**Background**

An integrator equips rescue vehicles with a lookout that stays above one site all night. It carries lamps, a relay radio or cameras, chosen for each customer. The integrator already has the ground unit with its winch and tether. It needs the aircraft: a tethered heavy-lift hexacopter drone.

**Goals**

- Carry a 15 kg payload, and 40 N of hanging tether at a height of 100 m.
- Hover for 24 hours at a stretch, on 8 kW at full load.
- If the tether's supply fails, fly on without a break for at least 5 minutes, to land.
- Stand and fly within a circle of 3.5 m.
- Stow in a vehicle bay 1.2 m wide, 1.6 m long and 0.7 m high. One person makes it ready without tools.
- Light the ground below and show it to the pilot for landing at night.

**Constraints**

- Mass: 40 kg at most, without payload and tether.
- Weather: rain and spray, IP23.
- Supply: the tether brings 700 V DC at up to 17 A, on two poles and an earth. A hook beside its plug takes the pull.
- Payload: it hangs under the middle on four M6 screws, 160 mm apart across the aircraft and 30 mm along it. It is up to 180 mm wide, 240 mm long and 250 mm high, and stays on while the aircraft stands on the ground.
- Volume: 60 a year.
- Maker: a small drone workshop with machining, sheet metal and plastics. It does not laminate carbon fibre, and its moulding press fills walls soundly only up to 4.5 mm.

# The design

## What six rotors must lift

I allow 35 kg for the aircraft. With 15 kg of payload and 40 N of tether it weighs 50 × 9.81 + 40 = 531 N, or 88 N a rotor.

The 3.5 m circle would admit rotors of 1.12 m on a 1.19 m radius. Stowed the way I describe below, their arms and blades would make the aircraft about 1.65 m long, too long for the bay. So I take 930 mm rotors on a 1,000 mm radius. The discs lie 70 mm apart and span 2.93 m.

Such a rotor hovers at about 2,600 rpm on 3.1 N m, which is 844 W at the shaft and 5.1 kW for six. The 8 kW leaves 2.9 kW for losses and small loads. At 4,000 rpm, the most, I count on up to 230 N from one rotor, and size the structure for that. The flight controller keeps the sum of the speed controllers' currents under 410 A, which limits all six together to about 2.4 times the loaded weight.

## Getting 2.9 m into a 1.2 m bay

| Choice | Taken | Set aside |
|---|---|---|
| Stowing the arms | Fold sideways, in layers | Folding down: the front arm is 653 mm from fold to tip, but its fold is 366 mm above the floor. Plug-in arms: six loose pieces, with 85 A contacts |
| Locking a fold | Threaded sleeve round the joint | Side latch: at mid-height it has a 19 mm lever against the thrust, so latch and pin share 146 / 0.019 = 7.7 kN |
| Tether converter | Four 3 kW modules | One 12 kW unit: a fault ends the watch |
| Backup packs | Always on the bus | Switched in: a break in supply |
| Blade | Two shots | One shot 4.5 mm thick: the 12.2 mm neck would bend (12.2 / 4.5)² = 7 times harder |

The front arms fold rearward over the side stubs, the side arms over the rear stubs, and the rear arms forward under the side stubs. Each fold axis is rolled by 6 to 15° to send its arm to its own layer. Printed clips on the stubs hold the arms; four of the six also have a rubber strap.

## A fold that must carry 146 N m

The side arm is the worst: 230 N × 0.636 m = 146 N m at the split.

- **Sleeve.** It screws on the inner half (fork) and pulls on a 45° shoulder of the outer half (knuckle), so the faces of the split close. If it took all the bending as a tube, its thinnest groove, 43 over 40.4 mm and 25 mm inboard of the split, would see 230 × 661 / 1,723 mm³ = 88 MPa. It opens in five and a half turns by hand.
- **Outer tube**, 30 × 1.5 mm in 7075. At the knuckle's mouth, 230 × 586 / 912 mm³ = 148 MPa.
- **Stub**, 40 × 3 mm in 6061. At the root block's face, 230 × 813 / 3,003 mm³ = 62 MPa.
- **Pin.** It sits 12 mm to the folding side, which leaves a 14 mm way for the leads on the other side.

7075-T6 yields at about 480 MPa, 6061-T6 at 240. The bonds, fatigue and the hand-tight sleeve's hold against vibration still have to be worked out.

## Rotors that run all night

The motor is a direct-drive outrunner of 100 rpm/V, rated at 5 N m and 11 N m at peak. Hover takes 3.1 N m, and 4,000 rpm at most 8.8 N m. At that speed the motor's back-EMF is 40 V, which leaves 10 V of the bus for losses. Two 6001 bearings are bonded in the aluminium base, because a light press fit would loosen as it warms.

Each blade pivots 35 mm from the shaft and folds 90° either way. A 153 g blade centred about 170 mm out pulls 0.153 × 419² × 0.17 = 4.6 kN at 4,000 rpm. That puts 4,600 / (12 × 12.7) = 30 MPa on its eye. I estimate 37 MPa in the neck, still to be tested.

## 700 V in, 50 V out

Hover draws 160 A. The four modules give 60 A each, so three still give 180 A. They lie between two 3 mm plates 50 mm apart. Air enters through a slotted cover in the belly and leaves through louvres in the panels all round the body; two foam baffles keep the streams apart.

Two 12-cell packs of 12 Ah float at 50 V, or 4.17 V a cell. Full, they hold 2 × 12 × 45.6 = 1,094 Wh, which is 8 minutes at 8 kW. They float short of full, so they can also absorb braking energy.

A heavy-copper board joins modules, packs and arms. Two 4.5 mm power leads and a signal lead run inside each arm, with a loose coil in the stub for the fold to pull on. The speed controller sits in a finned box just inboard of the motor.

Heading comes from two satellite antennas, since a compass would not work so near the bus. Two floodlamps and a camera hang under the nose and point straight down; lamps that point level ahead would leave the ground in the camera's view dark. The lamps sit 58 mm to each side of the camera, so the middles of their beams stay within 60 mm of the middle of its view at any height. They keep 25 mm ahead of the payload's room. A payload of full height hides the same ground from lamps and camera, more than 13° behind plumb. At some 100 lm/W the two 9 W lamps give 1,800 lm; over a 60° cone from 10 m, which covers 105 m², that is 17 lx.

## Payload, tether and ground

The payload beam hangs 33 mm below the belly, so air still reaches the intake above a payload. At 2.4 times its weight, 15 kg puts 353 N on the beam. Taken as resting on its end screws, it sees 176 × 59 / 153 mm³ = 68 MPa at the payload's holes. Its underside is 294 mm above the floor. The skids stand 612 mm apart.

The tether's eye is 150 mm behind the middle, clear of the payload. Its 40 N gives 6 N m, which the rotors trim out.

## Pieces

| Pieces | Material | Process, and what it asks |
|---|---|---|
| Belly, deck, side panels | 6061 | Laser-cut; flat, with tabs and slots |
| Root blocks, pods, keels, lids | 6061 | Milled; open pockets |
| Forks, knuckles, sleeves | 7075 | Turned, then milled |
| Stubs; outer tubes | 6061; 7075 | Sawn; one jig drills all holes, so the rivets set each angle |
| Motor bases; bells | 6061; 7075 | Turned, bearing seats in one chucking |
| Blades and cores | PA6-GF30 | Moulded in two shots; layers under 4.5 mm |
| Clips | PA12 | Powder printed; no tool for six shapes |
| Skids | 6061 | Bent tube |
| Canopy | ASA | Vacuum formed; draft on the walls |
| Tray, beam, brackets | 5052 | Laser-cut and bent |

Bought: stators, magnet rings, speed controllers, bearings, converters, packs, avionics, floodlamps, camera, warning labels, connectors and screws.

## Order of assembly, and service

1. Root blocks, tether fittings, baffles and side panels go on the belly plate; the deck closes it.
2. Skids follow.
3. Each arm is built complete with its leads and warning label, pushed into its block and bolted.
4. The converters slide in from nose and tail, and are plugged in through the belly hatch. The floodlamps follow, already bolted to their hanger.
5. Board, avionics, canopy and packs follow; propellers come last.

Packs lift out after four thumb screws. A controller comes out with its lid, on slack leads. A converter slides out behind the nose or tail panel.

## Check against the brief

| Target | Verdict |
|---|---|
| 15 kg and 40 N of tether | To be tested; 2.4 times the loaded weight by calculation |
| Hover on 8 kW | Not shown; 5.1 kW at the shafts, but 160 A at 50 V takes all 8 kW before the converters' losses, which must be worked out and saved elsewhere |
| 24 hours | To be tested; hover torque is 62% of the motor's rating, about 66% at the rear |
| 5 minutes without the tether | To be tested; 8 minutes from full packs, less from the float charge. 5 minutes take 667 Wh, 61% of full; the charge at 4.17 V a cell has to be measured |
| 3.5 m circle | Met, 2.93 m |
| Bay 1.2 × 1.6 × 0.7 m | Met, about 1.08 × 1.38 × 0.56 m with blades folded |
| Ready without tools | Tools: met; sleeves, straps and blades go by hand. How one person gets 35 kg out of the bay must be asked of the integrator |
| Light and view below | To be tested at night; lamps and camera point straight down, with 17 lx from 10 m by calculation |
| 40 kg | To be tested; 35 kg by estimate |
| IP23 | To be tested; the controllers are potted, and belly and pods drain |
| 700 V supply and hook | Fittings met, socket with two poles and an earth, and M8 eye. Current missed: four modules at full output draw 12,000 / 700 = 17.1 A before losses, so their limit must be set lower |
| Payload's screws and room | Met, holes 160 × 30 mm apart and 294 mm under the beam, 44 more than the payload |
| 60 a year | Not shown; the hours for 360 arms and 720 blades have to be added up |

Weak spots, which stay open:

- With the sleeve undone, one 13 mm lug carries the arm. I estimate 240 MPa there from the arm's own weight. Nobody may lean on an unlocked arm, or lift the aircraft by it. Someone will, and a hinge that bore it would not fit inside the sleeve: a lean of, say, 300 N at the side arm's rotor is 300 × 0.636 = 191 N m, more than the 146 N m of the locked joint. So each stub carries a yellow label that warns of it, and an arm that was leaned on or lifted by while unlocked must be replaced before the next flight. The skids' legs are the place to lift by. A label alone doesn't settle this: a prop for the unlocked arm must be designed, or the integrator asked to agree to the rule.
- The front arms' clips have no strap, and let go at about 55 N, nearly twice the arm's weight there. A jolt can free them, so they need a strap.
- The motor windings are open to the air; the stators need insulation proven against spray.
- The packs sit 295 mm behind the middle. Their 5.5 kg gives 16 N m, so each rear rotor works about 5 N harder.
- Blade strength and flutter are calculated only. A spin test comes before any flight.

design.py (build123d, millimetres) builds the pieces and their assembly, and ends with product, the parts list, where each made piece names the folder of its shop programs. Its other words: bodies: what moves as one, the first standing still; joins: how the copies of a body hold; joints: a tree, each at 0 in the pose drawn; stops: copies that meet at the end of a range; cables: drawn only; order: each copy with the way it comes from, and how far; show: about six seconds of the product at work; limbs: a latch, tab or flap that bends as part of its piece; carries: the load of its use; yearly: how many are made in a year; spec: the ratings, loads, sizes and flows of such a product; drives: what moves each axis; tools: tool points with their payload; balances: it walks, flies, swims or balances. Part 1 of 4:

FILE: design.py
"""Tethered heavy-lift hexacopter: six folding arms, direct-drive rotors, airborne converter and backup battery."""
import functools
import math
from collections import namedtuple

from build123d import *


# ---- Layout. The nose points to -y; the origin lies on the floor under the middle of the rotors.
ROTOR_CIRCLE_R = 1000
DIHEDRAL = 3
BELLY_Z = 327
PLATE_T = 3
SHEET_T, BEND_R = 2, 2  # panels and tray
BRACKET_T, BRACKET_R = 3, 3
BAY_H = 50
FLOOR_Z = BELLY_Z + PLATE_T
MID_Z = FLOOR_Z + BAY_H / 2
CEILING_Z = FLOOR_Z + BAY_H
DECK_Z = CEILING_Z + PLATE_T
CLEAR = {3: 3.4, 4: 4.5, 5: 5.5, 6: 6.6, 8: 9}  # clearance holes, ISO 273 medium
PITCH = {3: 0.5, 4: 0.7, 5: 0.8, 6: 1, 8: 1.25}
LEAD_IN = 0.5

# The right-hand arms: the rotor's bearing from the middle, the arm's heading, and from the middle of its root block
# the lengths to the fold and to the rotor; then how far the fold is rolled about the arm, and how far it folds.
Reach = namedtuple("Reach", "bearing heading to_fold to_rotor roll fold")
REACHES = {
    "Front": Reach(-60, -63, 213, 806, 14, 146),
    "Side": Reach(0, 0, 205, 841, 6, 111),
    "Rear": Reach(60, 57, 216, 653, 195, 149),
}
STOWED_BLADES = {"Front": 5, "Side": 150, "Rear": -30}  # the folded blades' angle from the arm
PHASES = (98, 92, 93, 79, 87, 81)  # each hub's angle from its arm, front right round to front left
LAGS = ((5, 0), (-2, 0), (0, -1), (-4, 1), (3, -1), (-6, 2))  # how far its two blades stand from straight

# ---- Root blocks and stubs
BLOCK_L, BLOCK_W, BLOCK_WAIST = 56, 68, 46
BLOCK_FLANGE = 13
BLOCK_INSIDE_R, BLOCK_CORNER_R = 7, 2
BLOCK_SCREW_X, BLOCK_SCREW_Y = 21.5, 27
BLOCK_THREAD_L = 12
BLOCK_BORE, BLOCK_LIP_D = 40.4, 34  # takes drawn tube to EN 754-7, with a glue line
STUB_D, STUB_WALL = 40, 3
STUB_START = -24  # where the stub stops on the block's lip
LABEL_FROM, LABEL_L, LABEL_T, LABEL_WRAP = 36, 40, 0.2, 60  # the warning on top of each stub, between root block and clip
BLOCK_SCREWS = [(x, y) for x in (-BLOCK_SCREW_X, BLOCK_SCREW_X) for y in (-BLOCK_SCREW_Y, BLOCK_SCREW_Y)]

# ---- Folding joint: x along the arm from the split, y toward the side it folds to
# The sleeve is a union nut: it screws on the fork and pulls on the knuckle's shoulder, and so draws the faces of the split together
BARREL_D = 38.1
PIVOT_Y, PIVOT_D, PIVOT_L = 12, 5, 22  # stainless dowel ISO 8734
PIVOT_BORE = 5.03  # free in the fork; retaining compound holds it in the knuckle
PIVOT_SPOT_D, PIVOT_SPOT_Z = 6, 10.5
LUG_R, LUG_ROOT_R = 5, 5.5
HINGE_STOCK = LUG_R + 1  # turned beyond the split, for the lugs
LUG_W, LUG_PLAY = 13, 0.1  # the knuckle's lug, between the fork's two; it alone carries the unlocked arm
FORK_LUG_Z = 10.9  # the outer faces of the fork's lugs
CHEEK_Z = 13  # above and below the lugs the halves butt right up to the pivot
NOTCH_Y, NOTCH_DEPTH, NOTCH_R = 1.5, 9.5, 3.2
FOLD_MOST = 149  # the relieved flanks meet here
WAY_D, WAY_Y, WAY_MOUTH_R = 14, -7.5, 1.5  # passage for the leads
LOCK_D, LOCK_PITCH, LOCK_FLANK, LOCK_TIP = 40, 2, 15, 0.8  # trapezoidal thread 40 x 2, right-hand; the tip is its grooves' floor
LOCK_CORE_D, LOCK_PLAY = 38.2, 0.2
LOCK_FROM, LOCK_TO, LOCK_RELIEF, LOCK_RELIEF_D = -35, -26, 3, 37.6
RUNOUT_D, RUNOUT_FROM = 40.4, -25  # the sleeve's thread ends in this groove
SHOULDER_X = 20  # the knuckle's shoulder, at 45 degrees: it centres the sleeve and cannot wedge
GLAND_D, GLAND_FROM, GLAND_W, ORING_CORD = 38.3, 23, 2.7, 2  # the sleeve's O-ring drags on the socket through every turn of the thread
COLLAR_D, COLLAR_FROM, COLLAR_TO = 41, -45, LOCK_FROM - LOCK_RELIEF
SPIGOT_D, SPIGOT_END = 33.6, -95  # bonded in the stub
FORK_BORE, FORK_BORE_TO = 30, -28
SOCKET_D, SOCKET_END, SOCKET_TIP_D, SOCKET_TAPER = 35, 50, 33.5, 8
SOCKET_BORE, SOCKET_FLOOR = 30.35, 15
RIVET_D, RIVET_HOLE, RIVET_HEAD, RIVET_BULB, RIVET_MANDREL = 3.2, 3.3, 6.7, 4.6, 2  # blind rivets clock each bond and back it up
STUB_RIVET_X, SOCKET_RIVET_X = -58, 38
RIVET_SEAT, RIVET_SINK = 17.1, 1  # in the socket their heads lie under the sleeve's way
SLEEVE_D, SLEEVE_END, SLEEVE_TAIL_D, SLEEVE_PLAY = 43, 27, 41, 0.1
SLEEVE_SEAM_X, SLEEVE_SEAM_W, SLEEVE_SEAM_D = -19, 2, 42.2
FLUTES, FLUTE_D, FLUTE_DEPTH, FLUTE_FROM = 16, 10, 0.6, -17
SLEEVE_TRAVEL, SLEEVE_TAKE_UP = 72, 1  # off the fold; and clear of the collar, so that the shoulder always seats first
TUBE_D, TUBE_WALL = 30, 1.5

# ---- Clips
CLIP_W, CLIP_T, LOWER_T, CLIP_PLAY = 20, 4.8, 4.5, 0.1
BARE_CLIP_W = 26  # the side clips have no strap: they let go at about 55 N, nearly twice the folded arm's weight there
CLIP_BARB = 30  # degrees past the crown: 1.9 deep, which strains the finger by 1.1%
FINGER_L, FINGER_TIP, FINGER_FLARE = 25, 4.5, 2
FINGER_BEND = 5
JAW_L, JAW_FLAT, JAW_RAMP, JAW_TIP = 23, 4, 8, 7  # the ramp lifts a sagging arm into its seat
PEG_X, PEG_UP, PEG_SPAN = 19, 4, 44  # the rear and lower clips are closed by a rubber strap on two pegs
PEG_D, PEG_L, PEG_HEAD_D, PEG_HEAD_L = 4, 3.2, 6, 1.3
STRAP_W, STRAP_T, STRAP_BOW, STRAP_EYE_D, STRAP_TAB = 6, 3, 3, 10, 10
SADDLE_T, SADDLE_WRAP, SADDLE_SCREW_ANGLE = 4.5, 80, 62
SADDLE_SEAT, SADDLE_SPOT_D = 23.5, 6.6
SIDE_SADDLE, REAR_SADDLE = (-48, 27), (-26, 26)  # from the clip's middle, along the stub
SIDE_CLIP_SCREW, REAR_CLIP_SCREW = -30, 0
LOWER_SADDLE, LOWER_CLIP_SCREW = (34, 74), 54  # along the stub
LOWER_CLIP_AT = 55  # the lower clip takes a rear arm by its lamp, this far beyond the rotor
LOWER_NECK, LOWER_JAW_TO, LOWER_FINGER_TO = (-11, -1), 8, 19  # from there toward the motor: the finger reaches under the lamp's metal body
LOWER_SEAT_L, LOWER_BACK = 13, 8  # how much of the C is so wide
NECK_R = 90

# ---- Pod: origin on the tube's axis under the motor, x outward
POD_W, POD_FRONT, POD_BACK, POD_CORNER_R = 48, 34, -132, 3
POD_GAP = 0.5  # each half stops short of the tube's middle, so that the screws squeeze
PAD_Z = 18
MOTOR_SCREW = 19.5
CAP_X, CAP_L, CAP_SCREW_X = -115, 34, 9
CAP_DEPTH, CAP_BEVEL, CAP_SEAT_Z, CAP_NOTCH_W = 19, 8, -7, 9
CAP_THREAD_L = 11
FOOT_D, FOOT_Z, NIPPLE_D, NIPPLE_Z = 22, -28, 12, -38
NIPPLE_THREAD_L = 10
BOX_BACK, BOX_FRONT, BOX_UNDER, BOX_TOP = -150, -56, 16, 33
BOX_X, BOX_L = (BOX_BACK + BOX_FRONT) / 2, BOX_FRONT - BOX_BACK
POCKET_L, POCKET_W, POCKET_R = 78, 38, 5.5
BOX_DRAIN_X, BOX_DRAIN_D = -138, 6  # at the pocket's low end, over the tube: lets out the rain that comes in with the phase leads
LID_SCREW_X, LID_SCREW_Y, LID_THREAD_L = 43, 19, 8
LID_T, FIN_H, FIN_T, FIN_GAP, FINS = 2, 3, 1.5, 3, 7
PLAQUE_L = 30  # flat field between the fins
EYE_X, EYE_D, EYE_BORE, EYE_T = -161, 22, 11, 8  # an ear on each side
EYE_Z = BOX_UNDER + EYE_D / 2
RISER_X, RISER_D = -86, 18  # the leads rise from the tube into the box
LINER_D, LINER_BORE, LINER_L, LINER_FLANGE_D, LINER_FLANGE_T = 17.9, 16, 9, 24, 1  # lines that hole and keys the pod to the tube
TUNNEL_X, TUNNEL_L, TUNNEL_W, TUNNEL_TOP = -61, 22, 18, 25  # phase leads
ESC_L, ESC_W, ESC_SPREADER, ESC_PCB = 72, 34, 2.5, 1.6
ESC_CAP_D, ESC_CAP_L, ESC_LUG_Z = 10, 30, 25
ESC_PHASE_X, ESC_PHASE_Y, ESC_PHASE_Z, ESC_PHASE_T = -108, (-11, 7.5, 15), 22.5, 8  # its phase sockets lie far from the motor, so that the lid lifts on slack leads
BULLET_D, BULLET_L, BULLET_PIN_D, BULLET_PIN_L, BULLET_Y = 7, 10, 5.5, 6, 3.7  # plugs that pass the fold's way and the liner
PHASE_Z = 20.5
BOX_SCREWS, BOX_SCREW_Z = (-22, 22), 26  # on each side of the box: they blank the threads for accessories
MOTOR_SCREWS = [(x, y) for x in (-MOTOR_SCREW, MOTOR_SCREW) for y in (-MOTOR_SCREW, MOTOR_SCREW)]
CAP_SCREWS = [(x, y) for x in (-CAP_SCREW_X, CAP_SCREW_X) for y in (-MOTOR_SCREW, MOTOR_SCREW)]
LID_SCREWS = [(x, y) for x in (-LID_SCREW_X, LID_SCREW_X) for y in (-LID_SCREW_Y, LID_SCREW_Y)]

# ---- Tip lamp: z outward from the tube's end
LAMP_D, LAMP_FLANGE = 34, 10
LAMP_SPIGOT_D, LAMP_SPIGOT_L, LAMP_BORE = 26.8, 12, 12
LAMP_THREAD_D, LAMP_PITCH, LAMP_FACE, LAMP_RELIEF_D, LAMP_RELIEF_L = 30, 1, 17, 28.4, 2  # M30 x 1
LED_BOARD_D, BOARD_T = 24, 1.6
LED_SEAT_D, LED_SEAT_DEPTH = 24.4, 1
LENS_END, LENS_EDGE_R, LENS_ROOM = 26, 4, 23

# ---- Motor, size 9616 with 36 slots and 40 magnets: z from the pod's pad
PILOT_D, PILOT_H, PILOT_PLAY = 36, 1.5, 0.2
BASE_D, BASE_T = 92, 5
LEDGE_D, DRUM_D, TOWER_D = 66, 61.95, 36
STATOR_D, STATOR_BORE, STATOR_Z, STATOR_H, SLOTS = 96, 62, 9, 16, 36
YOKE_D, TOOTH_W, SHOE_W, SHOE_T = 70, 3, 6.6, 1.5
COIL_W, COIL_R, COIL_END = 5.8, (35.5, 45.5), 3
BEARING_BORE, BEARING_D, BEARING_W, BEARING_SPLIT = 12, 28, 8, 17.1  # 6001-2RS, clearance C3
BEARING_SEAT_D = 28.03  # both bearings slide in with a retaining compound for 175 C, which keeps its hold as the aluminium warms; the lower one takes the thrust
WAVE_D, WAVE_BORE, WAVE_T, WAVE_H = 27.6, 23, 0.3, 1.4  # the wave washer under the upper one sets the preload, 40 N, while that cures
LOWER_BEARING_Z, SPACER_L, SPACER_D, SPACER_BORE, RIB_D = 5.5, 5.5, 16, 12.2, 24
UPPER_BEARING_Z = LOWER_BEARING_Z + BEARING_W + SPACER_L
TOWER_Z = UPPER_BEARING_Z + BEARING_W
RIB_FROM, RIB_TO = LOWER_BEARING_Z + BEARING_W, UPPER_BEARING_Z - WAVE_H
BASE_THREAD_L = 12
WINDOW_R, WINDOW_W, WINDOW_ARC = 23.5, 8, 36
LEAD_NOTCH_R, LEAD_NOTCH_W, LEAD_PAD_R = 35, 14, 42
BELL_D, RING_BORE, RING_Z, RING_H = 104, 101, 7, 22
MAGNETS, MAGNET_W, MAGNET_T = 40, 6.4, 1.9
BELL_RIM_Z = RING_Z + RING_H
BELL_SPIGOT_D, BELL_SPIGOT_H, BELL_ROOM_D = 100.95, 3.5, 97
BELL_ROOM_Z, BELL_WEB_Z, BELL_TOP_Z, BELL_SLOPE = 30, 33, 35, 5
BELL_HUB_D, BELL_HUB_Z = 42, 28
VENTS, VENT_R, VENT_W, VENT_ARC = 6, 35, 12, 24
SHAFT_D, SHAFT_HEAD_D, SHAFT_HEAD_H, SHAFT_END_Z, SHAFT_THREAD_L = 12.005, 15.95, 4, 6.3, 13
RETAINER_T = 3
HUB_CIRCLE_D = 31
HUB_SCREWS = [(HUB_CIRCLE_D / 2 * math.cos(math.radians(a)), HUB_CIRCLE_D / 2 * math.sin(math.radians(a))) for a in range(45, 360, 90)]

# ---- Propeller, 930 x 280: z from the bell's top
BLADE_PIVOT = 35
HUB_W, HUB_T, HUB_BORE = 34, 6, 16
HUB_BOSS_L, HUB_BOSS_R, HUB_PLATE_T = 34, 4, 3
ROOT_D, ROOT_T, ROOT_EDGE_R, ROOT_DRAFT = 34, 12.7, 2.5, 1
BUSH_D, BUSH_BORE, ROOT_BORE = 12, 6.2, 12.25
WASHER_D, WASHER_T, ROOT_PLAY = 29, 1, 0.3
BUSH_L = ROOT_T + ROOT_PLAY + 2 * WASHER_T
BLADE_Z = HUB_T + WASHER_T + ROOT_T / 2
BLADE_SWING = 90  # each way
DRAG_RING_BORE, DRAG_RING_CORD, DRAG_GROOVE_W, DRAG_GROOVE_DEPTH, DRAG_GROOVE_DRAFT = 22, 2, 2.6, 1.4, 5  # O-ring in the root's upper face, squeezed by a seventh: the blade's friction
# From the pivot: station, leading edge, trailing edge, pitch angle, camber, thickness.
# A blade pulls 4.6 kN at 4000 rpm: 37 MPa in its neck, 20 in hover. Warm and damp, it is free of flutter to 5400 rpm
BLADE_ROWS = [(3, 15.5, -15.5, 0, 0, 12.2), (16, 16, -16.5, 0, 0, 12.2), (28, 17, -26, 7, 0.8, 11.4), (45, 19, -40, 13, 1.8, 10), (70, 22, -49, 15, 2.4, 8.8),
              (110, 26, -50, 14.5, 2.4, 7.8), (150, 27, -45, 13, 2.2, 7), (200, 22, -39, 11, 1.9, 6), (270, 16, -32, 9, 1.5, 4.6),
              (340, 10, -26, 7.5, 1.1, 3.3), (400, 4, -21, 6.5, 0.7, 2.2), (420, 0, -19, 6, 0.5, 1.9), (430, -7, -16, 6, 0.2, 1.6)]
BLADE_STATIONS = [3, 10, 16, 22, 28, 36, 45, 56, 70, *range(88, 380, 24), 396, 410, 420, 426, 430]
OVAL_TO, AEROFOIL_FROM = 16, 56  # the neck leaves the root as an oval, and fairs into the aerofoil
TWIST_AXIS_Y, TRAILING_T = -4, 1
TIP_DROOP = 6
# A mould fills walls to 4.5 soundly, so the solid blade takes two shots: a core, and the skin over it, each a third of its thickness
CORE_TO, CORE_INSET, CORE_SHARE, CORE_LAND = 280, 3.5, 0.3, 0.5
CORE_GATE_X = -13  # a flat, on which its gate is cut flush
CORE_TAIL = (0.91, 0.55)  # where the core ends on the chord, at the root and at its tip
PIP_D, PIP_DRAFT, PIP_STATIONS, PIP_SHARE = 3, 5, (88, 184, 256), 0.35  # they centre the core in the second mould

# ---- Panels
PANEL_INSET, PANEL_PLAY = 3, 0.2
TAB_L, TAB_FROM_END = 20, 28
DOORS = ("Nose", "Tail")  # these panels are screwed to posts, and the converters slide out behind them
STILE_W, STILE_H, STILE_FROM_END, STILE_THREAD_L = 10, 32, 16, 9
LOUVRE_W, LOUVRE_PITCH, LOUVRE_ROWS = 3, 9, 4
LOUVRES = {"Nose": (4, 44, 0), "Cheek": (1, 50, 0), "Flank": (3, 50, 30), "Tail": (4, 45, 0)}  # the converters' exhaust: columns, length, shift
AERIAL_ALONG, AERIAL_UP = -112, 9  # from the flank panel's middle
AERIAL_D, AERIAL_L, AERIAL_STUD_L = 18, 30, 8
WHIP_D, WHIP_TIP_D, WHIP_L, WHIP_OUT, WHIP_LEAN = 4.5, 2.5, 64, 25, 7

# ---- Landing gear
SKID_D, SKID_WALL, SKID_BEND_R = 30, 1.5, 90
SKID_X, SKID_Y, SKID_FLAT = 306, 82, 528
SKID_SPLAY, SKID_RAKE = 28, 40
LEG_HEAD_D, LEG_HEAD_L = 40, 26
LEG_SPIGOT_D, LEG_SPIGOT_L, LEG_BOLT_AT = 26.7, 45, 25
LEG_HOLLOW_D, LEG_HOLLOW_L = 14, 36
LEG_SCREW_R, LEG_SCREW_SHIFT, LEG_THREAD_L = 13, 6, 10.5
PILLAR_D, PILLAR_BORE = 10, 6
LEG_SCREWS = [(LEG_SCREW_SHIFT + LEG_SCREW_R * math.cos(math.radians(a)), LEG_SCREW_R * math.sin(math.radians(a))) for a in (60, 180, 300)]

# ---- Canopy: z from the deck
CANOPY_SHEET, CANOPY_WALL, CANOPY_EDGE_R = 3, 2.15, 4.5
CANOPY_LAP, CANOPY_BACK, CANOPY_SKIRT, CANOPY_GAP = 3, 150, 5, 0.5
CROWN_R, CROWN_Y, CROWN_Z = 1600, 250, 76
SKIRT_LEAN, CHEEK_LEAN, BROW_SLOPE, CORNER_SLOPE = 5, 15, 35, 23
RIDGE_W, RIDGE_FROM, RIDGE_Z, RIDGE_SLOPE, RIDGE_LEAN, RIDGE_SET_IN = 112, 62, 67, 8, 35, 8
CANOPY_SCREW_Y, CANOPY_SCREW_UP = (-90, 120), 14
SEAL_D, SEAL_BORE, SEAL_T, SEAL_SQUEEZED = 7, 3.2, 1, 0.8  # rubber washers under these screws
LEAD_NOTCH_D = 40  # the battery leads pass under the rear wall
DAM_W, DAM_H, DAM_T, DAM_SQUEEZE = 350, 24, 8, 0.5  # foam behind that wall shuts the notches and keeps the deck's water out
ANGLE_W, ANGLE_FOOT, ANGLE_H, ANGLE_HOLE = 14, 22, 21, 15

# ---- Converter bay
MODULE_L, MODULE_W, MODULE_H = 164, 78.5, 45
MODULE_X, MODULE_GAP_Y, MODULE_GAP = 47.5, 26, 68
MODULE_SCREWS = [(x, y) for x in (-27, 27) for y in (-56, 56)]
MODULE_THREAD_L, MODULE_FAN_D, MODULE_FAN_X, MODULE_FAN_Z = 9, 34, 19, 23
MODULE_OUT_Z, MODULE_IN_Z = 24, 10
FEED_PLUG_D, FEED_PLUG_L, FEED_NOSE_D, FEED_NOSE_L = 13, 9, 10, 8  # each module's 700 V plug
# Air comes in from below through the cover of the service hatch, and two baffles keep it from the exhaust
SERVICE_L, SERVICE_W, SERVICE_R = 160, 56, 10
COVER_L, COVER_W, COVER_SLOTS, COVER_SLOT_W, COVER_SLOT_L, COVER_PITCH = 200, 66, 22, 4, 50, 7
COVER_SCREWS = [(x, y) for x in (-93, 93) for y in (-24, 24)]
BAFFLE_W, BAFFLE_T, BAFFLE_Y, SLIT_W = 363, 5, 91, 1  # ahead of the gap's middle, and behind it
DRAIN_D, DRAINS = 6, [(side * x, y) for x, y in ((85, -178), (168, -105), (150, 190), (60, 335)) for side in (1, -1)]
ANCHOR_Y = 150
INLET_AT, INLET_D, INLET_BOX, INLET_SCREW = (120, 94), 24, 34, 13
INLET_ABOVE, INLET_BELOW, INLET_THREAD_L = 18, 18, 6
INLET_SCREWS = [(x, y) for x in (-INLET_SCREW, INLET_SCREW) for y in (-INLET_SCREW, INLET_SCREW)]
INLET_PIN_R = 5.5
EARTH_AT = (168, 94)  # the frame's earth stud
TAG_W, TAG_T, TAG_HOLE, TAG_END, TAG_TUBE_D, TAG_TUBE_L, TAG_BORE = 8, 1.6, 4.3, 14, 4.2, 7, 2.6  # its ring terminal
BEAM_T, BEAM_R, BEAM_W, BEAM_WAIST, BEAM_WAIST_L = 5, 7.5, 70, 50, 180
BEAM_DROP, BEAM_WEB_X, BEAM_END_X = 28, 114, 148
PAYLOAD_HOLES = [(x, y) for x in (-80, 80) for y in (-15, 15)]

# ---- Boards and avionics
PDB_W, PDB_L, PDB_T, PDB_Y, PDB_CORNER_R = 100, 170, 3, 16, 4
PDB_HOLE_D = 3.2
STACK_SCREWS = [(-42, -78), (42, -78), (-10, 60), (10, 60)]
STACK_LOW, STACK_HIGH = 6, 18
PDB_Z = DECK_Z + STACK_LOW
SHELF_Z = PDB_Z + PDB_T + STACK_HIGH
SHELF_FRONT, SHELF_BACK = -84, 70
XT_W, XT_H, XT_PITCH, XT_PINS_IN, XT_SOCKET_L, XT_PLUG_L = 20.8, 10.5, 10.9, 12, 24.6, 20  # XT90
XT_SHELL, XT_GRIP, XT_NOSE_L, XT_HOLE_D = 1.2, 0.02, 12, 3.8
SIDE_PORTS = {"Front": -40, "Side": -14, "Front module": 12, "Rear module": 38, "Rear": 64}  # y of each plug
CLAMP_X, CLAMP_Y, CLAMP_SIZE, CLAMP_WIRE_Z = 35, 93, (12, 12, 14), 5  # screw terminals of the packs' leads
CLAMP_PIN_PITCH, CLAMP_PIN_HOLE = 4.435, 1.85  # their nine pins, as REDCUBE THR
# Plugs on the board's front edge: x, and ways. Only plugs of one voltage fit each other's sockets
AUX_PORTS = {"Left lamp": (-31, 3), "Radio": (-19, 2), "Controller A": (-8, 2), "Controller B": (3, 2), "Signal": (16, 4), "Right lamp": (31, 3)}
AUX_PITCH, AUX_WALL, AUX_L, AUX_H = 2.5, 1.5, 12, 7
HATCH_X, HATCH_Y, HATCH_W, HATCH_L = 108, 12, 32, 146  # windows in the deck, for the leads
EDGING_T, EDGING_LAP = 1, 3
DROP_Y, DROP_D, DROP_BORE = -112, 12, 8  # leads to the nose lamps and camera
CONTROLLER, CONTROLLER_AT = (72, 50, 15), (0, -20)
RECEIVER, RECEIVER_AT = (42, 42, 14), (27, 46)
PATCH_D, PATCH_H, PATCHES = 36, 12, [(0, -150), (152, 60)]  # two satellite antennas give the heading; no compass could, so near the bus
RADIO, RADIO_AT = (34, 44, 14), (-31, 46)

# ---- Backup battery
PACK_W, PACK_L, PACK_H, PACK_EDGE_R = 96, 200, 64, 4
PACK_X, PACK_Y = 54, 295
HANDLE_W, HANDLE_L, HANDLE_H, HANDLE_T, HANDLE_Y = 22, 50, 20, 6, 10
DOCK_W, DOCK_T, DOCK_H, DOCK_AHEAD, DOCK_PITCH = 40, 20, 40, 14, 15  # each pack is lowered on a plug that stands on the deck
DOCK_FOOT_W, DOCK_FOOT_T, DOCK_SCREW_X, DOCK_NOSE_L, DOCK_SHELL, DOCK_PLAY = 60, 4, 25, 14, 3, 0.2
TERMINAL_H = 34
TRAY_PLAY, TRAY_LIP_H, TRAY_LIP_W, TRAY_SIDE_FROM, TRAY_SIDE_L = 0.8, 15, 60, -50, 130
TRAY_SCREW_Y = (-45, 20)
DIVIDER_L, DIVIDER_T = 85, 8  # between the packs
BAR_Y, BAR_W, POST_X, POST_D, POST_STUD_L, POST_THREAD_L = -80, 20, 110, 10, 9, 10
KEEPER_Y, KEEPER_X = 50, 30  # the bar's tail, which holds the packs down behind their handles
POST_RELIEF, POST_RELIEF_D = 1.5, 3.8
FOAM_T, FOAM_L, FOAM_SQUEEZED = 5, 40, 3.5
POST_L = PACK_H + FOAM_SQUEEZED
POSTS = [*[(x, BAR_Y) for x in (-POST_X, 0, POST_X)], (0, KEEPER_Y)]
PADS = [(side * x, y) for x, y in ((PACK_X, BAR_Y), (KEEPER_X, KEEPER_Y)) for side in (1, -1)]
ANCHOR_HOLE, ANCHOR_SPIGOT_L, ANCHOR_D, ANCHOR_H = 7.9, 2.9, 11.1, 4.4  # M5 rivet bushes under the deck

# ---- Under the nose
FLOOD_X, FLOOD_Y, FLOOD_DROP, FLOOD_D, FLOOD_L, FLOOD_THREAD_L = 58, -171, 26, 46, 42, 10  # they point straight down, as the camera does, ahead of the payload
FLOOD_LED_D, FLOOD_LED_PITCH, FLOOD_RECESS = 10, 12, 3
HANGER_FRONT, HANGER_STEP, HANGER_BACK, HANGER_W, HANGER_TAB_W = -183, -160, -136, 166, 24  # its tabs step down, which leaves room for the lamps' screw heads
CAMERA_Y, CAMERA_POST_L, CAMERA_D, CAMERA_H = -168, 30, 26, 38
CAMERA_DRUM_D, CAMERA_DRUM_L, CAMERA_LENS_D, CAMERA_LENS_H = 24, 24, 22, 9

# ---- Leads
ARM_LEAD_D, MAIN_LEAD_D, PHASE_D, PACK_LEAD_D = 4.5, 5, 4, 6.5  # for 200 C: 6 mm2, but the packs' 10 mm2
FEED_LEAD_D, EARTH_LEAD_D, SIGNAL_D, COAX_D, LAMP_LEAD_D = 5, 2.5, 3, 2.5, 1.4
BEND_RATIO = 3.2  # a lead's bend radius, in diameters
SLACK_R, SLACK_TURNS, SLACK_FROM, SLACK_STEPS = 11, 2, 8, 16  # the loose coil in each stub, which the fold pulls on
CHANNEL_X, CHANNEL_Z, CHANNEL_PITCH = 100, 352, 6  # beside the converters
SIGNAL_X, SIGNAL_Z = 119, 371
LED_PAD_PITCH = 5

LOW = (Align.CENTER, Align.CENTER, Align.MIN)
HIGH = (Align.CENTER, Align.CENTER, Align.MAX)


def sin(degrees):
    return math.sin(math.radians(degrees))


def cos(degrees):
    return math.cos(math.radians(degrees))


def tan(degrees):
    return math.tan(math.radians(degrees))


def spot(frame, *point):
    """A point of a frame, in the frame above it."""
    return (frame * Pos(*point)).position


def way(frame, *direction):
    """A direction of a frame, in the frame above it."""
    return spot(frame, *direction) - frame.position


# ---- Frames of the arms
def rivet_frames(x, radius):
    """Two rivets on the sides of the fold, where the thrust bends the arm least: z outward."""
    return [Pos(x, 0, 0) * Rot(turn, 0, 0) * Pos(0, 0, radius) for turn in (-90, 90)]


class Arm:
    """One arm's frames: root block, axis, fold, pod, motor and propeller."""

    def __init__(self, index, kind, side):
        reach = REACHES[kind]
        self.index, self.kind, self.side, self.reach = index, kind, side, reach
        self.name = f"{kind.lower()} {'right' if side > 0 else 'left'}"
        self.title = f"{'Right' if side > 0 else 'Left'} {kind.lower()}"
        self.hand = 1 if index % 2 else -1  # 1 turns anticlockwise, seen from above
        run = reach.to_rotor * cos(DIHEDRAL)
        x = ROTOR_CIRCLE_R * cos(reach.bearing) - run * cos(reach.heading)
        y = ROTOR_CIRCLE_R * sin(reach.bearing) - run * sin(reach.heading)
        self.block = Pos(side * x, y, MID_Z) * Rot(0, 0, 90 + side * (reach.heading - 90))
        self.axis = self.block * Rot(0, -DIHEDRAL, 0)
        self.fold = self.axis * Pos(reach.to_fold, 0, 0) * Rot(90 + side * (reach.roll - 90), 0, 0)
        self.stub_rivets = [self.fold * frame for frame in rivet_frames(STUB_RIVET_X, STUB_D / 2)]
        self.socket_rivets = [self.fold * frame for frame in rivet_frames(SOCKET_RIVET_X, RIVET_SEAT)]
        self.pod = self.axis * Pos(reach.to_rotor, 0, 0)
        self.lamp = self.pod * Pos(POD_FRONT, 0, 0) * Rot(0, 90, 0)
        self.motor = self.pod * Pos(0, 0, PAD_Z)
        self.rotor = self.motor * Rot(0, 0, PHASES[index])
        self.hub = self.rotor * Pos(0, 0, BELL_TOP_Z)
        self.blades = [self.hub * Rot(0, 0, turn) * Pos(BLADE_PIVOT, 0, BLADE_Z) * Rot(0, 0, lag) for turn, lag in zip((0, 180), LAGS[index])]

    def corner(self, edge):
        """An outer corner of the root block, in plan."""
        point = spot(self.block, BLOCK_L / 2, edge * BLOCK_W / 2, 0)
        return Vector(point.X, point.Y)


ARMS = [Arm(k, kind, side) for k, (kind, side) in enumerate([("Front", 1), ("Side", 1), ("Rear", 1), ("Rear", -1), ("Side", -1), ("Front", -1)])]
# Each arm folds into a clip: the clip's name, the arm on whose stub it sits, and the diameter that it grips
Stow = namedtuple("Stow", "clip host grips")
STOWS = {
    "front right": Stow("Right side clip", ARMS[1], TUBE_D), "front left": Stow("Left side clip", ARMS[4], TUBE_D),
    "side right": Stow("Right rear clip", ARMS[2], TUBE_D), "side left": Stow("Left rear clip", ARMS[3], TUBE_D),
    "rear right": Stow("Right lower clip", ARMS[1], LAMP_D), "rear left": Stow("Left lower clip", ARMS[4], LAMP_D),
}


def clip_seat(arm):
    """Where the folded arm lies in its clip, in the frame of the host's stub: x out of the clip's mouth, y away from the stub, z along the tube."""
    folded = STOWS[arm.name].host.axis.inverse() * arm.fold * Pos(0, PIVOT_Y, 0) * Rot(0, 0, arm.reach.fold) * Pos(0, -PIVOT_Y, 0)
    along, mouth = way(folded, 1, 0, 0), way(folded, 0, -1, 0)
    distance = arm.reach.to_rotor - arm.reach.to_fold + LOWER_CLIP_AT if arm.kind == "Rear" else -folded.position.Y / along.Y
    middle = folded.position + along * distance
    return Location(Plane(middle, x_dir=mouth, z_dir=along if along.cross(mouth).Z * middle.Z > 0 else -along))


SEATS = {STOWS[arm.name].clip: clip_seat(arm) for arm in ARMS}
CLIPS = {stow.clip: stow.host.axis * SEATS[stow.clip] for stow in STOWS.values()}
SIDE_CLIP_X, REAR_CLIP_X = SEATS["Right side clip"].position.X, SEATS["Right rear clip"].position.X
CLIP_SCREWS = {"Front": [], "Side": [(SIDE_CLIP_X + SIDE_CLIP_SCREW, 0), (LOWER_CLIP_SCREW, 180)], "Rear": [(REAR_CLIP_X + REAR_CLIP_SCREW, 0)]}


def open_side(seat):
    """1 or -1: the side of a clip, along its z, that has the strap."""
    return math.copysign(1, way(seat, 0, 0, 1).Y * (seat.position.Y if seat.position.Z < 0 else way(seat, 1, 0, 0).Y))


def strap_seat(stow):
    """On a clip's side, at its finger's peg."""
    seat = SEATS[stow.clip]
    face = CLIP_W / 2 if stow.grips == TUBE_D else LOWER_NECK[1]
    return Pos(PEG_X, stow.grips / 2 + PEG_UP, open_side(seat) * face)


STRAPPED = [STOWS[arm.name] for arm in ARMS if arm.kind != "Front"]


def saddle_screws(x, turn):
    """Frames of a saddle's two screws, on the stub's axis with z along each screw."""
    return [Pos(x, 0, 0) * Rot(turn + lean, 0, 0) for lean in (-SADDLE_SCREW_ANGLE, SADDLE_SCREW_ANGLE)]


# ---- Frames of the body
OUTLINE = [arm.corner(edge) for arm in ARMS for edge in (-1, 1)]
Panel = namedtuple("Panel", "kind frame length")


def panel_between(kind, first, second):
    """The panel from one root block to the next, anticlockwise: x along it, y up."""
    a, b = first.corner(1), second.corner(-1)
    along = (b - a).normalized()
    inward = Vector(-along.Y, along.X)
    trims = [(PANEL_INSET + SHEET_T) * abs(way(arm.block, 1, 0, 0).dot(along) / way(arm.block, 1, 0, 0).dot(inward)) + PANEL_PLAY for arm in (first, second)]
    a, b = a + along * trims[0], b - along * trims[1]
    middle = (a + b) / 2 + inward * (PANEL_INSET + SHEET_T / 2) + Vector(0, 0, MID_Z - PANEL_PLAY / 2)
    along = -along if along.Y < -0.5 else along  # both flanks run rearward
    return Panel(kind, Location(Plane(middle, x_dir=along, z_dir=along.cross(Vector(0, 0, 1)))), (b - a).length)


PANELS = [panel_between(kind, ARMS[k], ARMS[(k + 1) % 6]) for k, kind in enumerate(["Cheek", "Flank", "Tail", "Flank", "Cheek", "Nose"])]
# On the belly under each post of the nose and tail panels: y outward
STILES = [Location(Plane(spot(panel.frame, end * (panel.length / 2 - STILE_FROM_END), (PANEL_PLAY - BAY_H) / 2, -(SHEET_T + STILE_W) / 2), x_dir=way(panel.frame, -1, 0, 0), z_dir=(0, 0, 1)))
          for panel in (PANELS[5], PANELS[2]) for end in (-1, 1)]
STILE_SCREW = Pos(0, STILE_W / 2, (BAY_H - PANEL_PLAY) / 2) * Rot(-90, 0, 0)
AERIAL_BASES = [PANELS[k].frame * Pos(AERIAL_ALONG, AERIAL_UP, 0) * Rot(0, turn, 0) * Pos(0, 0, SHEET_T / 2) for k, turn in ((1, 0), (3, 180))]

# The skid lies in its own xy plane, x along the floor; each leg runs from the bend up to its spigot's head
SKID_RISE = (BELLY_Z - SKID_D / 2) / cos(SKID_SPLAY)
SKID_CORNER_X = SKID_FLAT / 2 + SKID_BEND_R * tan(45 + SKID_RAKE / 2)
SKID_TOP = Vector(SKID_CORNER_X - SKID_RISE * tan(SKID_RAKE), SKID_RISE)
SKID_END = SKID_TOP + Vector(sin(SKID_RAKE), -cos(SKID_RAKE)) * LEG_HEAD_L
SKIDS = [Pos(side * SKID_X, SKID_Y, SKID_D / 2) * Rot(0, 0, side * 90) * Rot(90 - SKID_SPLAY, 0, 0) for side in (1, -1)]
LEG_LEAN = math.degrees(math.acos(cos(SKID_RAKE) * cos(SKID_SPLAY)))


def leg_frame(skid, end):
    """Under the belly where a leg meets it: z up, x the way that the leg leans."""
    down = way(skid, end * sin(SKID_RAKE), -cos(SKID_RAKE), 0)
    return Location(Plane(spot(skid, end * SKID_TOP.X, SKID_TOP.Y, 0), x_dir=(down.X, down.Y, 0), z_dir=(0, 0, 1)))


LEG_SEATS = [leg_frame(skid, end) for skid in SKIDS for end in (-1, 1)]
LEG_TILT = Rot(0, 180 - LEG_LEAN, 0)  # from the seat to the spigot, whose z runs down the leg
LEG_BOLT = Pos(0, 0, LEG_HEAD_L + LEG_BOLT_AT) * Rot(-90, 0, 0)
MODULES = [Pos(side * MODULE_X, MODULE_GAP_Y + end * (MODULE_GAP + MODULE_L) / 2, FLOOR_Z) * Rot(0, 0, 90 + end * 90) for end in (-1, 1) for side in (1, -1)]
INLET = Pos(*INLET_AT, FLOOR_Z)
COVER = Pos(0, MODULE_GAP_Y, BELLY_Z - SHEET_T)
FEEDS = [module * Pos(0, MODULE_L / 2, MODULE_IN_Z) * Rot(-90, 0, 0) for module in MODULES]
TRAY = Pos(0, PACK_Y, DECK_Z)
PACKS = [TRAY * Pos(side * PACK_X, 0, SHEET_T) for side in (1, -1)]
DOCKS = [TRAY * Pos(side * PACK_X, -PACK_L / 2 - DOCK_AHEAD, 0) for side in (1, -1)]
STACK = Pos(0, PDB_Y, 0)
PORTS = {(name, side): Pos(side * (PDB_W / 2 - XT_PINS_IN), y, PDB_Z + PDB_T) * Rot(0, 0, 90 - side * 90) for name, y in SIDE_PORTS.items() for side in (1, -1)}
CLAMPS = {(side, pole): Pos(side * CLAMP_X + pole * DOCK_PITCH / 2, CLAMP_Y, PDB_Z + PDB_T) for side in (1, -1) for pole in (1, -1)}
AUXES = {name: Pos(x, PDB_Y - PDB_L / 2, PDB_Z + PDB_T) for name, (x, _) in AUX_PORTS.items()}
FLOODS = [Pos(side * FLOOD_X, FLOOD_Y, BELLY_Z - FLOOD_DROP) * Rot(180, 0, 0) for side in (1, -1)]
CAMERA = Pos(0, CAMERA_Y, BELLY_Z - CAMERA_POST_L)


def leaning(a, b, lean, z=0):
    """A canopy face over the plates' edge from a to b, anticlockwise: x along it, y up the face, z outward."""
    along = (b - a).normalized()
    out = Vector(along.Y, -along.X)
    return Plane(a + out * CANOPY_LAP + Vector(0, 0, z), x_dir=along, z_dir=out * cos(lean) + Vector(0, 0, sin(lean)))


CHEEKS = [leaning(OUTLINE[k], OUTLINE[k + 1], CHEEK_LEAN) for k in (1, 3, 9, 7)]
CANOPY_REAR = Plane((0, CANOPY_BACK, 0), x_dir=(-1, 0, 0), z_dir=(0, cos(SKIRT_LEAN), sin(SKIRT_LEAN)))
# On the canopy's rim under each of its screws: y up the wall, z outward
CANOPY_FIXINGS = [Location(wall) * Pos((y - wall.origin.Y) / wall.x_dir.Y, 0, 0) for wall, y in zip(CHEEKS, CANOPY_SCREW_Y * 2)]
# On the deck at the heel of each canopy angle: y outward, z up
ANGLES = [Pos(0, 0, DECK_Z) * fixing * Rot(CHEEK_LEAN - 90, 0, 0) * Rot(0, 0, 180) * Pos(0, -CANOPY_WALL / cos(CHEEK_LEAN), 0) for fixing in CANOPY_FIXINGS]


# ---- Sketches that several pieces share
def section(corners, plane=Plane.XZ):
    """A closed outline through corners (u, v) or (u, v, radius)."""
    with BuildSketch() as sketch:
        Polygon(*[corner[:2] for corner in corners], align=None)
        for u, v, radius in (corner for corner in corners if len(corner) > 2):
            fillet(sketch.vertices().sort_by_distance((u, v, 0))[0], radius)
    return plane * sketch.sketch


def half_section(outside, inside, plane=Plane.XZ):
    """The section of a turned piece, from its outside and its bore as (diameter, z), both in rising z."""
    return section([(d / 2, z, *radius) for d, z, *radius in [*outside, *reversed(inside)]], plane)


ALONG_X = Plane((0, 0, 0), x_dir=(0, 1, 0), z_dir=(0, 0, -1))  # for pieces that are turned about x


def bent_section(corners, thickness, radius, plane):
    """The edge of a bent strip; the corners lie on its middle."""
    with BuildSketch() as sketch:
        with BuildLine():
            middle = FilletPolyline(*corners, radius=radius + thickness / 2)
            offset(middle, amount=thickness / 2, side=Side.BOTH, kind=Kind.ARC)
        make_face()
        for end, before in ((corners[0], corners[1]), (corners[-1], corners[-2])):
            with Locations(Location(end, math.degrees(math.atan2(end[1] - before[1], end[0] - before[0])))):
                Rectangle(thickness, 2 * thickness, align=(Align.MIN, Align.CENTER), mode=Mode.SUBTRACT)
    return plane * sketch.sketch


def arc_slots(radius, width, arc, count, start=0):
    with BuildSketch() as sketch:
        for k in range(count):
            with BuildLine(mode=Mode.PRIVATE) as middle:
                CenterArc((0, 0), radius, start + 360 * k / count - arc / 2, arc)
            SlotArc(middle.edge(), width)
    return sketch.sketch


def tap_drill(d):
    return d - PITCH[d]


def drilled_depth(d, thread):
    """How deep the full diameter of the drill goes under a blind thread."""
    return thread + 3 * PITCH[d]


def tapped_hole(d, thread):
    """The room of a blind tapped hole, down from z = 0, with the point of its drill."""
    depth, r = drilled_depth(d, thread), tap_drill(d) / 2
    with BuildPart() as hole:
        revolve(section([(0, 0), (d / 2, 0), (d / 2, -thread), (r, -thread), (r, -depth), (0, -depth - r / tan(70))]), Axis.Z)
    return hole.part


def plan(frame, points):
    return [(spot(frame, x, y, 0).X, spot(frame, x, y, 0).Y) for x, y in points]


# ---- Body
def tabs(length):
    return [-length / 2 + TAB_FROM_END, length / 2 - TAB_FROM_END] + [0] * (length > 200)


def plate_blank():
    """What belly and deck share: the outline, the panels' slots and the bolt holes of blocks and legs."""
    with BuildSketch() as sketch:
        add(section([(corner.X, corner.Y, BLOCK_CORNER_R) for corner in OUTLINE], Plane.XY))
        for panel in (panel for panel in PANELS if panel.kind not in DOORS):
            along = way(panel.frame, 1, 0, 0)
            with Locations(*[Location(point, math.degrees(math.atan2(along.Y, along.X))) for point in plan(panel.frame, [(x, 0) for x in tabs(panel.length)])]):
                Rectangle(TAB_L + PANEL_PLAY, SHEET_T + PANEL_PLAY, mode=Mode.SUBTRACT)
        with Locations(*[point for arm in ARMS for point in plan(arm.block, BLOCK_SCREWS)]):
            Circle(CLEAR[4] / 2, mode=Mode.SUBTRACT)
        with Locations(*[point for arm in ARMS for point in plan(arm.block, [(0, 0)])], *[point for seat in LEG_SEATS for point in plan(seat, LEG_SCREWS)]):
            Circle(CLEAR[5] / 2, mode=Mode.SUBTRACT)
        with Locations((0, DROP_Y)):
            Circle(DROP_D / 2, mode=Mode.SUBTRACT)
    return sketch.sketch


BELLY_TAPS = [(3, point) for point in plan(COVER, COVER_SCREWS)]
DOCK_SCREWS = [(-DOCK_SCREW_X, 0), (DOCK_SCREW_X, 0)]
DECK_TAPS = [(3, point) for frames, points in (([STACK], STACK_SCREWS), (ANGLES, [(0, -ANGLE_HOLE)]), (DOCKS, DOCK_SCREWS)) for frame in frames for point in plan(frame, points)]
ANCHORS = plan(TRAY, [*POSTS, *[(0, y) for y in TRAY_SCREW_Y]])


def belly_flat():
    with BuildSketch() as sketch:
        add(plate_blank())
        with Locations(*[point for module in MODULES for point in plan(module, MODULE_SCREWS)], *[plan(stile, [(0, 0)])[0] for stile in STILES], EARTH_AT):
            Circle(CLEAR[4] / 2, mode=Mode.SUBTRACT)
        with Locations(INLET_AT):
            Circle(INLET_D / 2 + PANEL_PLAY, mode=Mode.SUBTRACT)
            with Locations(*INLET_SCREWS):
                Circle(CLEAR[3] / 2, mode=Mode.SUBTRACT)
        with Locations((0, MODULE_GAP_Y)):
            RectangleRounded(SERVICE_L, SERVICE_W, SERVICE_R, mode=Mode.SUBTRACT)
        with Locations((0, ANCHOR_Y)):
            Circle(CLEAR[8] / 2, mode=Mode.SUBTRACT)
        with Locations(*DRAINS):
            Circle(DRAIN_D / 2, mode=Mode.SUBTRACT)
        with Locations((0, CAMERA_Y)):
            Circle(CLEAR[6] / 2, mode=Mode.SUBTRACT)
    return sketch.sketch


def deck_flat():
    with BuildSketch() as sketch:
        add(plate_blank())
        with Locations((-HATCH_X, HATCH_Y), (HATCH_X, HATCH_Y)):
            SlotOverall(HATCH_L, HATCH_W, rotation=90, mode=Mode.SUBTRACT)
    return sketch.sketch


def plate(flat, taps):
    with BuildPart() as part:
        extrude(flat, PLATE_T)
        for d, point in taps:
            with Locations(point):
                Hole(d / 2)
    return part.part


def make_belly_plate():
    return plate(belly_flat(), BELLY_TAPS)


def make_deck_plate():
    with BuildPart() as part:
        add(plate(deck_flat(), DECK_TAPS))
        with Locations(*ANCHORS):
            Hole(ANCHOR_HOLE / 2)
    return part.part


def make_intake_cover():
    with BuildPart() as part:
        with BuildSketch():
            RectangleRounded(COVER_L, COVER_W, SERVICE_R / 2)
            with GridLocations(COVER_PITCH, 0, COVER_SLOTS, 1):
                SlotOverall(COVER_SLOT_L, COVER_SLOT_W, rotation=90, mode=Mode.SUBTRACT)
            with Locations(*COVER_SCREWS):
                Circle(CLEAR[3] / 2, mode=Mode.SUBTRACT)
        extrude(amount=SHEET_T)
    return part.part


def foam_wall(width, height, thickness, leads, windows=()):
    """It stands on y = 0. Each lead (x, y, diameter) is pressed down a slit into its hole."""
    with BuildPart() as part:
        with BuildSketch():
            Rectangle(width, height, align=(Align.CENTER, Align.MIN))
            for x in windows:
                with Locations((x, 0)):
                    Rectangle(MODULE_W, 2 * MODULE_H, mode=Mode.SUBTRACT)
            for x, y, d in leads:
                with Locations((x, y)):
                    Circle(d / 2, mode=Mode.SUBTRACT)
                    Rectangle(SLIT_W, height, align=(Align.CENTER, Align.MIN), mode=Mode.SUBTRACT)
        extrude(amount=thickness)
    return part.part


def make_baffle():
    leads = [*[(x, CHANNEL_Z - FLOOR_Z, ARM_LEAD_D) for x in (CHANNEL_X, CHANNEL_X + CHANNEL_PITCH)], (SIGNAL_X, SIGNAL_Z - FLOOR_Z, SIGNAL_D)]
    return foam_wall(BAFFLE_W, BAY_H, BAFFLE_T, [(side * x, y, d) for x, y, d in leads for side in (1, -1)], (-MODULE_X, MODULE_X))


PACK_LEAD_UP = STACK_LOW + PDB_T + CLAMP_WIRE_Z


def make_canopy_dam():
    leads = [(-DOCK_PITCH / 2, PACK_LEAD_D), (0, SIGNAL_D), (DOCK_PITCH / 2, PACK_LEAD_D)]
    return foam_wall(DAM_W, DAM_H, DAM_T, [(side * PACK_X + x, PACK_LEAD_UP, d) for x, d in leads for side in (1, -1)])


def panel_flat(kind):
    length = next(panel.length for panel in PANELS if panel.kind == kind)
    columns, louvre, shift = LOUVRES[kind]
    with BuildSketch() as sketch:
        Rectangle(length, BAY_H - PANEL_PLAY)
        if kind in DOORS:
            with GridLocations(length - 2 * STILE_FROM_END, 0, 2, 1):
                Circle(CLEAR[4] / 2, mode=Mode.SUBTRACT)
        else:
            with Locations(*[(x, 0) for x in tabs(length)]):
                Rectangle(TAB_L, BAY_H + 2 * PLATE_T - 3 * PANEL_PLAY)
        with Locations((shift, 0)), GridLocations(louvre + 2 * LOUVRE_W, LOUVRE_PITCH, columns, LOUVRE_ROWS):
            SlotOverall(louvre, LOUVRE_W, mode=Mode.SUBTRACT)
        if kind == "Flank":
            with Locations((AERIAL_ALONG, AERIAL_UP)):
                Circle(CLEAR[6] / 2, mode=Mode.SUBTRACT)
    return sketch.sketch


def panel(kind):
    with BuildPart() as part:
        extrude(panel_flat(kind), SHEET_T / 2, both=True)
    return part.part


def make_nose_panel():
    return panel("Nose")


def make_cheek_panel():
    return panel("Cheek")


def make_flank_panel():
    return panel("Flank")


def make_tail_panel():
    return panel("Tail")


def make_panel_post():
    with BuildPart() as part:
        Box(STILE_W, STILE_W, STILE_H, align=LOW)
        with Locations(Rot(180, 0, 0)):
            add(tapped_hole(4, STILE_THREAD_L), mode=Mode.SUBTRACT)
        with Locations(STILE_SCREW):
            Cylinder(4 / 2, STILE_W, align=HIGH, mode=Mode.SUBTRACT)  # M4
    return part.part


BLOCK_FACE_STOCK = 2  # the outer face is cut square to the arm


def block_outline():
    waist, flange, wide = BLOCK_WAIST / 2, BLOCK_L / 2 - BLOCK_FLANGE, BLOCK_W / 2
    side = [(-BLOCK_L / 2, -wide, BLOCK_CORNER_R), (-flange, -wide, BLOCK_CORNER_R), (-flange, -waist, BLOCK_INSIDE_R),
            (flange, -waist, BLOCK_INSIDE_R), (flange, -wide, BLOCK_CORNER_R), (BLOCK_L / 2 + BLOCK_FACE_STOCK, -wide)]
    return section(side + [(x, -y, *radius) for x, y, *radius in reversed(side)], Plane.XY)

def make_root_block():
    tilt = Rot(0, -DIHEDRAL, 0)
    face = BLOCK_L / 2
    with BuildPart() as part:
        extrude(block_outline(), BAY_H / 2, both=True)
        split(bisect_by=Plane(spot(tilt, face, 0, 0), z_dir=way(tilt, -1, 0, 0)))
        bore = [(BLOCK_LIP_D, -BLOCK_L), (BLOCK_LIP_D, STUB_START), (BLOCK_BORE, STUB_START), (BLOCK_BORE, face - LEAD_IN), (BLOCK_BORE + 4 * LEAD_IN, face + LEAD_IN)]
        revolve(tilt * half_section(bore, [(0, -BLOCK_L), (0, face + LEAD_IN)], ALONG_X), Axis((0, 0, 0), way(tilt, 1, 0, 0)), mode=Mode.SUBTRACT)
        Hole(CLEAR[5] / 2)
        with Locations(Pos(0, 0, BAY_H / 2), Pos(0, 0, -BAY_H / 2) * Rot(180, 0, 0)), Locations(*BLOCK_SCREWS):
            add(tapped_hole(4, BLOCK_THREAD_L), mode=Mode.SUBTRACT)
    return part.part


def stub_end(kind):
    return REACHES[kind].to_fold + COLLAR_FROM


def rivet_holes(frame, rivets):
    """The room of a pair of rivets, in that frame."""
    with BuildPart() as part, Locations(*[frame.inverse() * rivet for rivet in rivets]):
        Cylinder(RIVET_HOLE / 2, TUBE_D / 2)
    return part.part


def stub(arm):
    with BuildPart() as part:
        with BuildSketch(Plane.YZ.offset(STUB_START)):
            Circle(STUB_D / 2)
            Circle(STUB_D / 2 - STUB_WALL, mode=Mode.SUBTRACT)
        extrude(amount=stub_end(arm.kind) - STUB_START)
        with Locations(Rot(0, DIHEDRAL, 0)):  # the cross bolt stands upright
            Hole(CLEAR[5] / 2)
        for x, turn in CLIP_SCREWS[arm.kind]:
            with Locations(*saddle_screws(x, turn)):
                Cylinder(3 / 2, STUB_D, align=LOW, mode=Mode.SUBTRACT)  # M3
        add(rivet_holes(arm.axis, arm.stub_rivets), mode=Mode.SUBTRACT)
    return part.part


def tube_length(kind):
    return REACHES[kind].to_rotor - REACHES[kind].to_fold - SOCKET_FLOOR + POD_FRONT


def arm_tube(arm):
    with BuildPart() as part:
        with BuildSketch(Plane.YZ.offset(POD_FRONT)):
            Circle(TUBE_D / 2)
            Circle(TUBE_D / 2 - TUBE_WALL, mode=Mode.SUBTRACT)
        extrude(amount=-tube_length(arm.kind))
        with Locations((RISER_X, 0, 0)):
            Cylinder(RISER_D / 2, TUBE_D, align=LOW, mode=Mode.SUBTRACT)
        add(rivet_holes(arm.pod, arm.socket_rivets), mode=Mode.SUBTRACT)
    return part.part


# ---- Folding joint
FORK_OUTSIDE = [(SPIGOT_D - 2 * LEAD_IN, SPIGOT_END), (SPIGOT_D, SPIGOT_END + LEAD_IN), (SPIGOT_D, COLLAR_FROM), (COLLAR_D - 2 * LEAD_IN, COLLAR_FROM),
                (COLLAR_D, COLLAR_FROM + LEAD_IN), (COLLAR_D, COLLAR_TO), (LOCK_RELIEF_D, COLLAR_TO), (LOCK_RELIEF_D, LOCK_FROM), (LOCK_D, LOCK_FROM),
                (LOCK_D, LOCK_TO - (LOCK_D - BARREL_D) / 2), (BARREL_D, LOCK_TO), (BARREL_D, HINGE_STOCK)]
FORK_INSIDE = [(FORK_BORE + 2 * LEAD_IN, SPIGOT_END), (FORK_BORE, SPIGOT_END + LEAD_IN), (FORK_BORE, FORK_BORE_TO), (0, FORK_BORE_TO), (0, HINGE_STOCK)]


def on_shoulder(d):
    return d, SHOULDER_X + (BARREL_D - d) / 2


KNUCKLE_OUTSIDE = [(BARREL_D, -HINGE_STOCK), on_shoulder(BARREL_D), on_shoulder(SOCKET_D), (SOCKET_D, SOCKET_END - SOCKET_TAPER), (SOCKET_TIP_D, SOCKET_END)]
KNUCKLE_INSIDE = [(0, -HINGE_STOCK), (0, SOCKET_FLOOR), (SOCKET_BORE, SOCKET_FLOOR), (SOCKET_BORE, SOCKET_END - LEAD_IN), (SOCKET_BORE + 2 * LEAD_IN, SOCKET_END)]
SLEEVE_START, SLEEVE_BORE, SLEEVE_TAIL_BORE = COLLAR_TO + SLEEVE_TAKE_UP, BARREL_D + SLEEVE_PLAY, SOCKET_D + 2 * SLEEVE_PLAY
RUNOUT_TO, GLAND_TO, SLEEVE_SEAM_TO = RUNOUT_FROM + LOCK_RELIEF, GLAND_FROM + GLAND_W, SLEEVE_SEAM_X + SLEEVE_SEAM_W
SLEEVE_OUTSIDE = [(SLEEVE_D - 2 * LEAD_IN, SLEEVE_START), (SLEEVE_D, SLEEVE_START + LEAD_IN), (SLEEVE_D, SLEEVE_SEAM_X), (SLEEVE_SEAM_D, SLEEVE_SEAM_X), (SLEEVE_SEAM_D, SLEEVE_SEAM_TO),
                  (SLEEVE_D, SLEEVE_SEAM_TO), (SLEEVE_D, SLEEVE_END - 1), (SLEEVE_TAIL_D, SLEEVE_END)]
NUT_BORE = LOCK_CORE_D + LOCK_PLAY
SLEEVE_INSIDE = [(RUNOUT_D, SLEEVE_START), (NUT_BORE, SLEEVE_START + (RUNOUT_D - NUT_BORE) / 2), (NUT_BORE, RUNOUT_FROM), (RUNOUT_D, RUNOUT_FROM), (RUNOUT_D, RUNOUT_TO), (SLEEVE_BORE, RUNOUT_TO),
                 on_shoulder(SLEEVE_BORE), on_shoulder(SLEEVE_TAIL_BORE), (SLEEVE_TAIL_BORE, GLAND_FROM), (GLAND_D, GLAND_FROM), (GLAND_D, GLAND_TO), (SLEEVE_TAIL_BORE, GLAND_TO),
                 (SLEEVE_TAIL_BORE, SLEEVE_END)]
FORK_NOTCHES, KNUCKLE_NOTCHES = [(-LUG_W / 2 - LUG_PLAY, LUG_W / 2 + LUG_PLAY)], [(LUG_W / 2, CHEEK_Z), (-CHEEK_Z, -LUG_W / 2)]
RELIEF_ANGLE = (180 - FOLD_MOST) / 2


def hinge_outline(toward, lug=True):
    """One half of the hinge, seen along the pin: its face, its lug and its relieved flank. The fork lies toward -x."""
    far = -SPIGOT_END
    with BuildSketch() as sketch:
        Polygon((0, -BARREL_D), (0, PIVOT_Y), (toward * far, PIVOT_Y + far * tan(RELIEF_ANGLE)), (toward * far, -BARREL_D), align=None)
        if lug:
            with Locations((0, PIVOT_Y)):
                Circle(LUG_R)
            roots = sketch.vertices().filter_by(lambda v: abs((Vector(v) - Vector(0, PIVOT_Y)).length - LUG_R) < 0.01)
            fillet([roots.sort_by(Axis.Y)[0], roots.sort_by(Axis((0, 0, 0), (toward, 0, 0)))[-1]], LUG_ROOT_R)
    return sketch.sketch


def hinge_half(outside, inside, toward, notches, rivets):
    with BuildPart() as outline:
        extrude(hinge_outline(toward, lug=False), COLLAR_D, both=True)
        extrude(hinge_outline(toward), FORK_LUG_Z, both=True)
    with BuildPart() as part:
        revolve(half_section(outside, inside, ALONG_X), Axis.X)
        add(outline.part, mode=Mode.INTERSECT)
        with Locations((0, PIVOT_Y, 0)):
            Hole(PIVOT_BORE / 2)
            with Locations(Pos(0, 0, PIVOT_SPOT_Z), Rot(180, 0, 0) * Pos(0, 0, PIVOT_SPOT_Z)):
                Cylinder(PIVOT_SPOT_D / 2, BARREL_D, align=LOW, mode=Mode.SUBTRACT)
        with BuildSketch(Plane.YZ.offset(toward * NOTCH_DEPTH)):
            for low, high in notches:
                with Locations((NOTCH_Y, low)):
                    RectangleRounded(BARREL_D, high - low, NOTCH_R, align=Align.MIN)
        extrude(amount=-toward * 3 * LUG_R, mode=Mode.SUBTRACT)
        with BuildSketch(Plane.YZ):
            with Locations((WAY_Y, 0)):
                Circle(WAY_D / 2)
        extrude(amount=toward * FORK_BORE, mode=Mode.SUBTRACT)
        fillet(part.edges().filter_by(GeomType.CIRCLE).filter_by(lambda edge: (edge.arc_center - Vector(0, WAY_Y, 0)).length < 0.01), WAY_MOUTH_R)
        add(rivet_holes(Location(), rivets), mode=Mode.SUBTRACT)
    return part.part


FORK_RIVETS, KNUCKLE_RIVETS = rivet_frames(STUB_RIVET_X, SPIGOT_D / 2), rivet_frames(SOCKET_RIVET_X, RIVET_SEAT)


def lock_grooves(floor_d, mouth_d, start, turns):
    """The lock thread's groove about the x axis, turn by turn."""
    tip, mouth = LOCK_TIP / 2, (LOCK_TIP + abs(mouth_d - floor_d) * tan(LOCK_FLANK)) / 2
    with BuildPart() as turn:
        with BuildLine() as path:
            Helix(LOCK_PITCH, LOCK_PITCH, floor_d / 2)
        sweep(section([(floor_d / 2, -tip), (mouth_d / 2, -mouth), (mouth_d / 2, mouth), (floor_d / 2, tip)]), path.line, is_frenet=True)
    return [Pos(start + k * LOCK_PITCH, 0, 0) * Rot(0, 90, 0) * turn.part for k in range(turns)]


FORK_GROOVE_FROM, FORK_TURNS = SLEEVE_START, 6
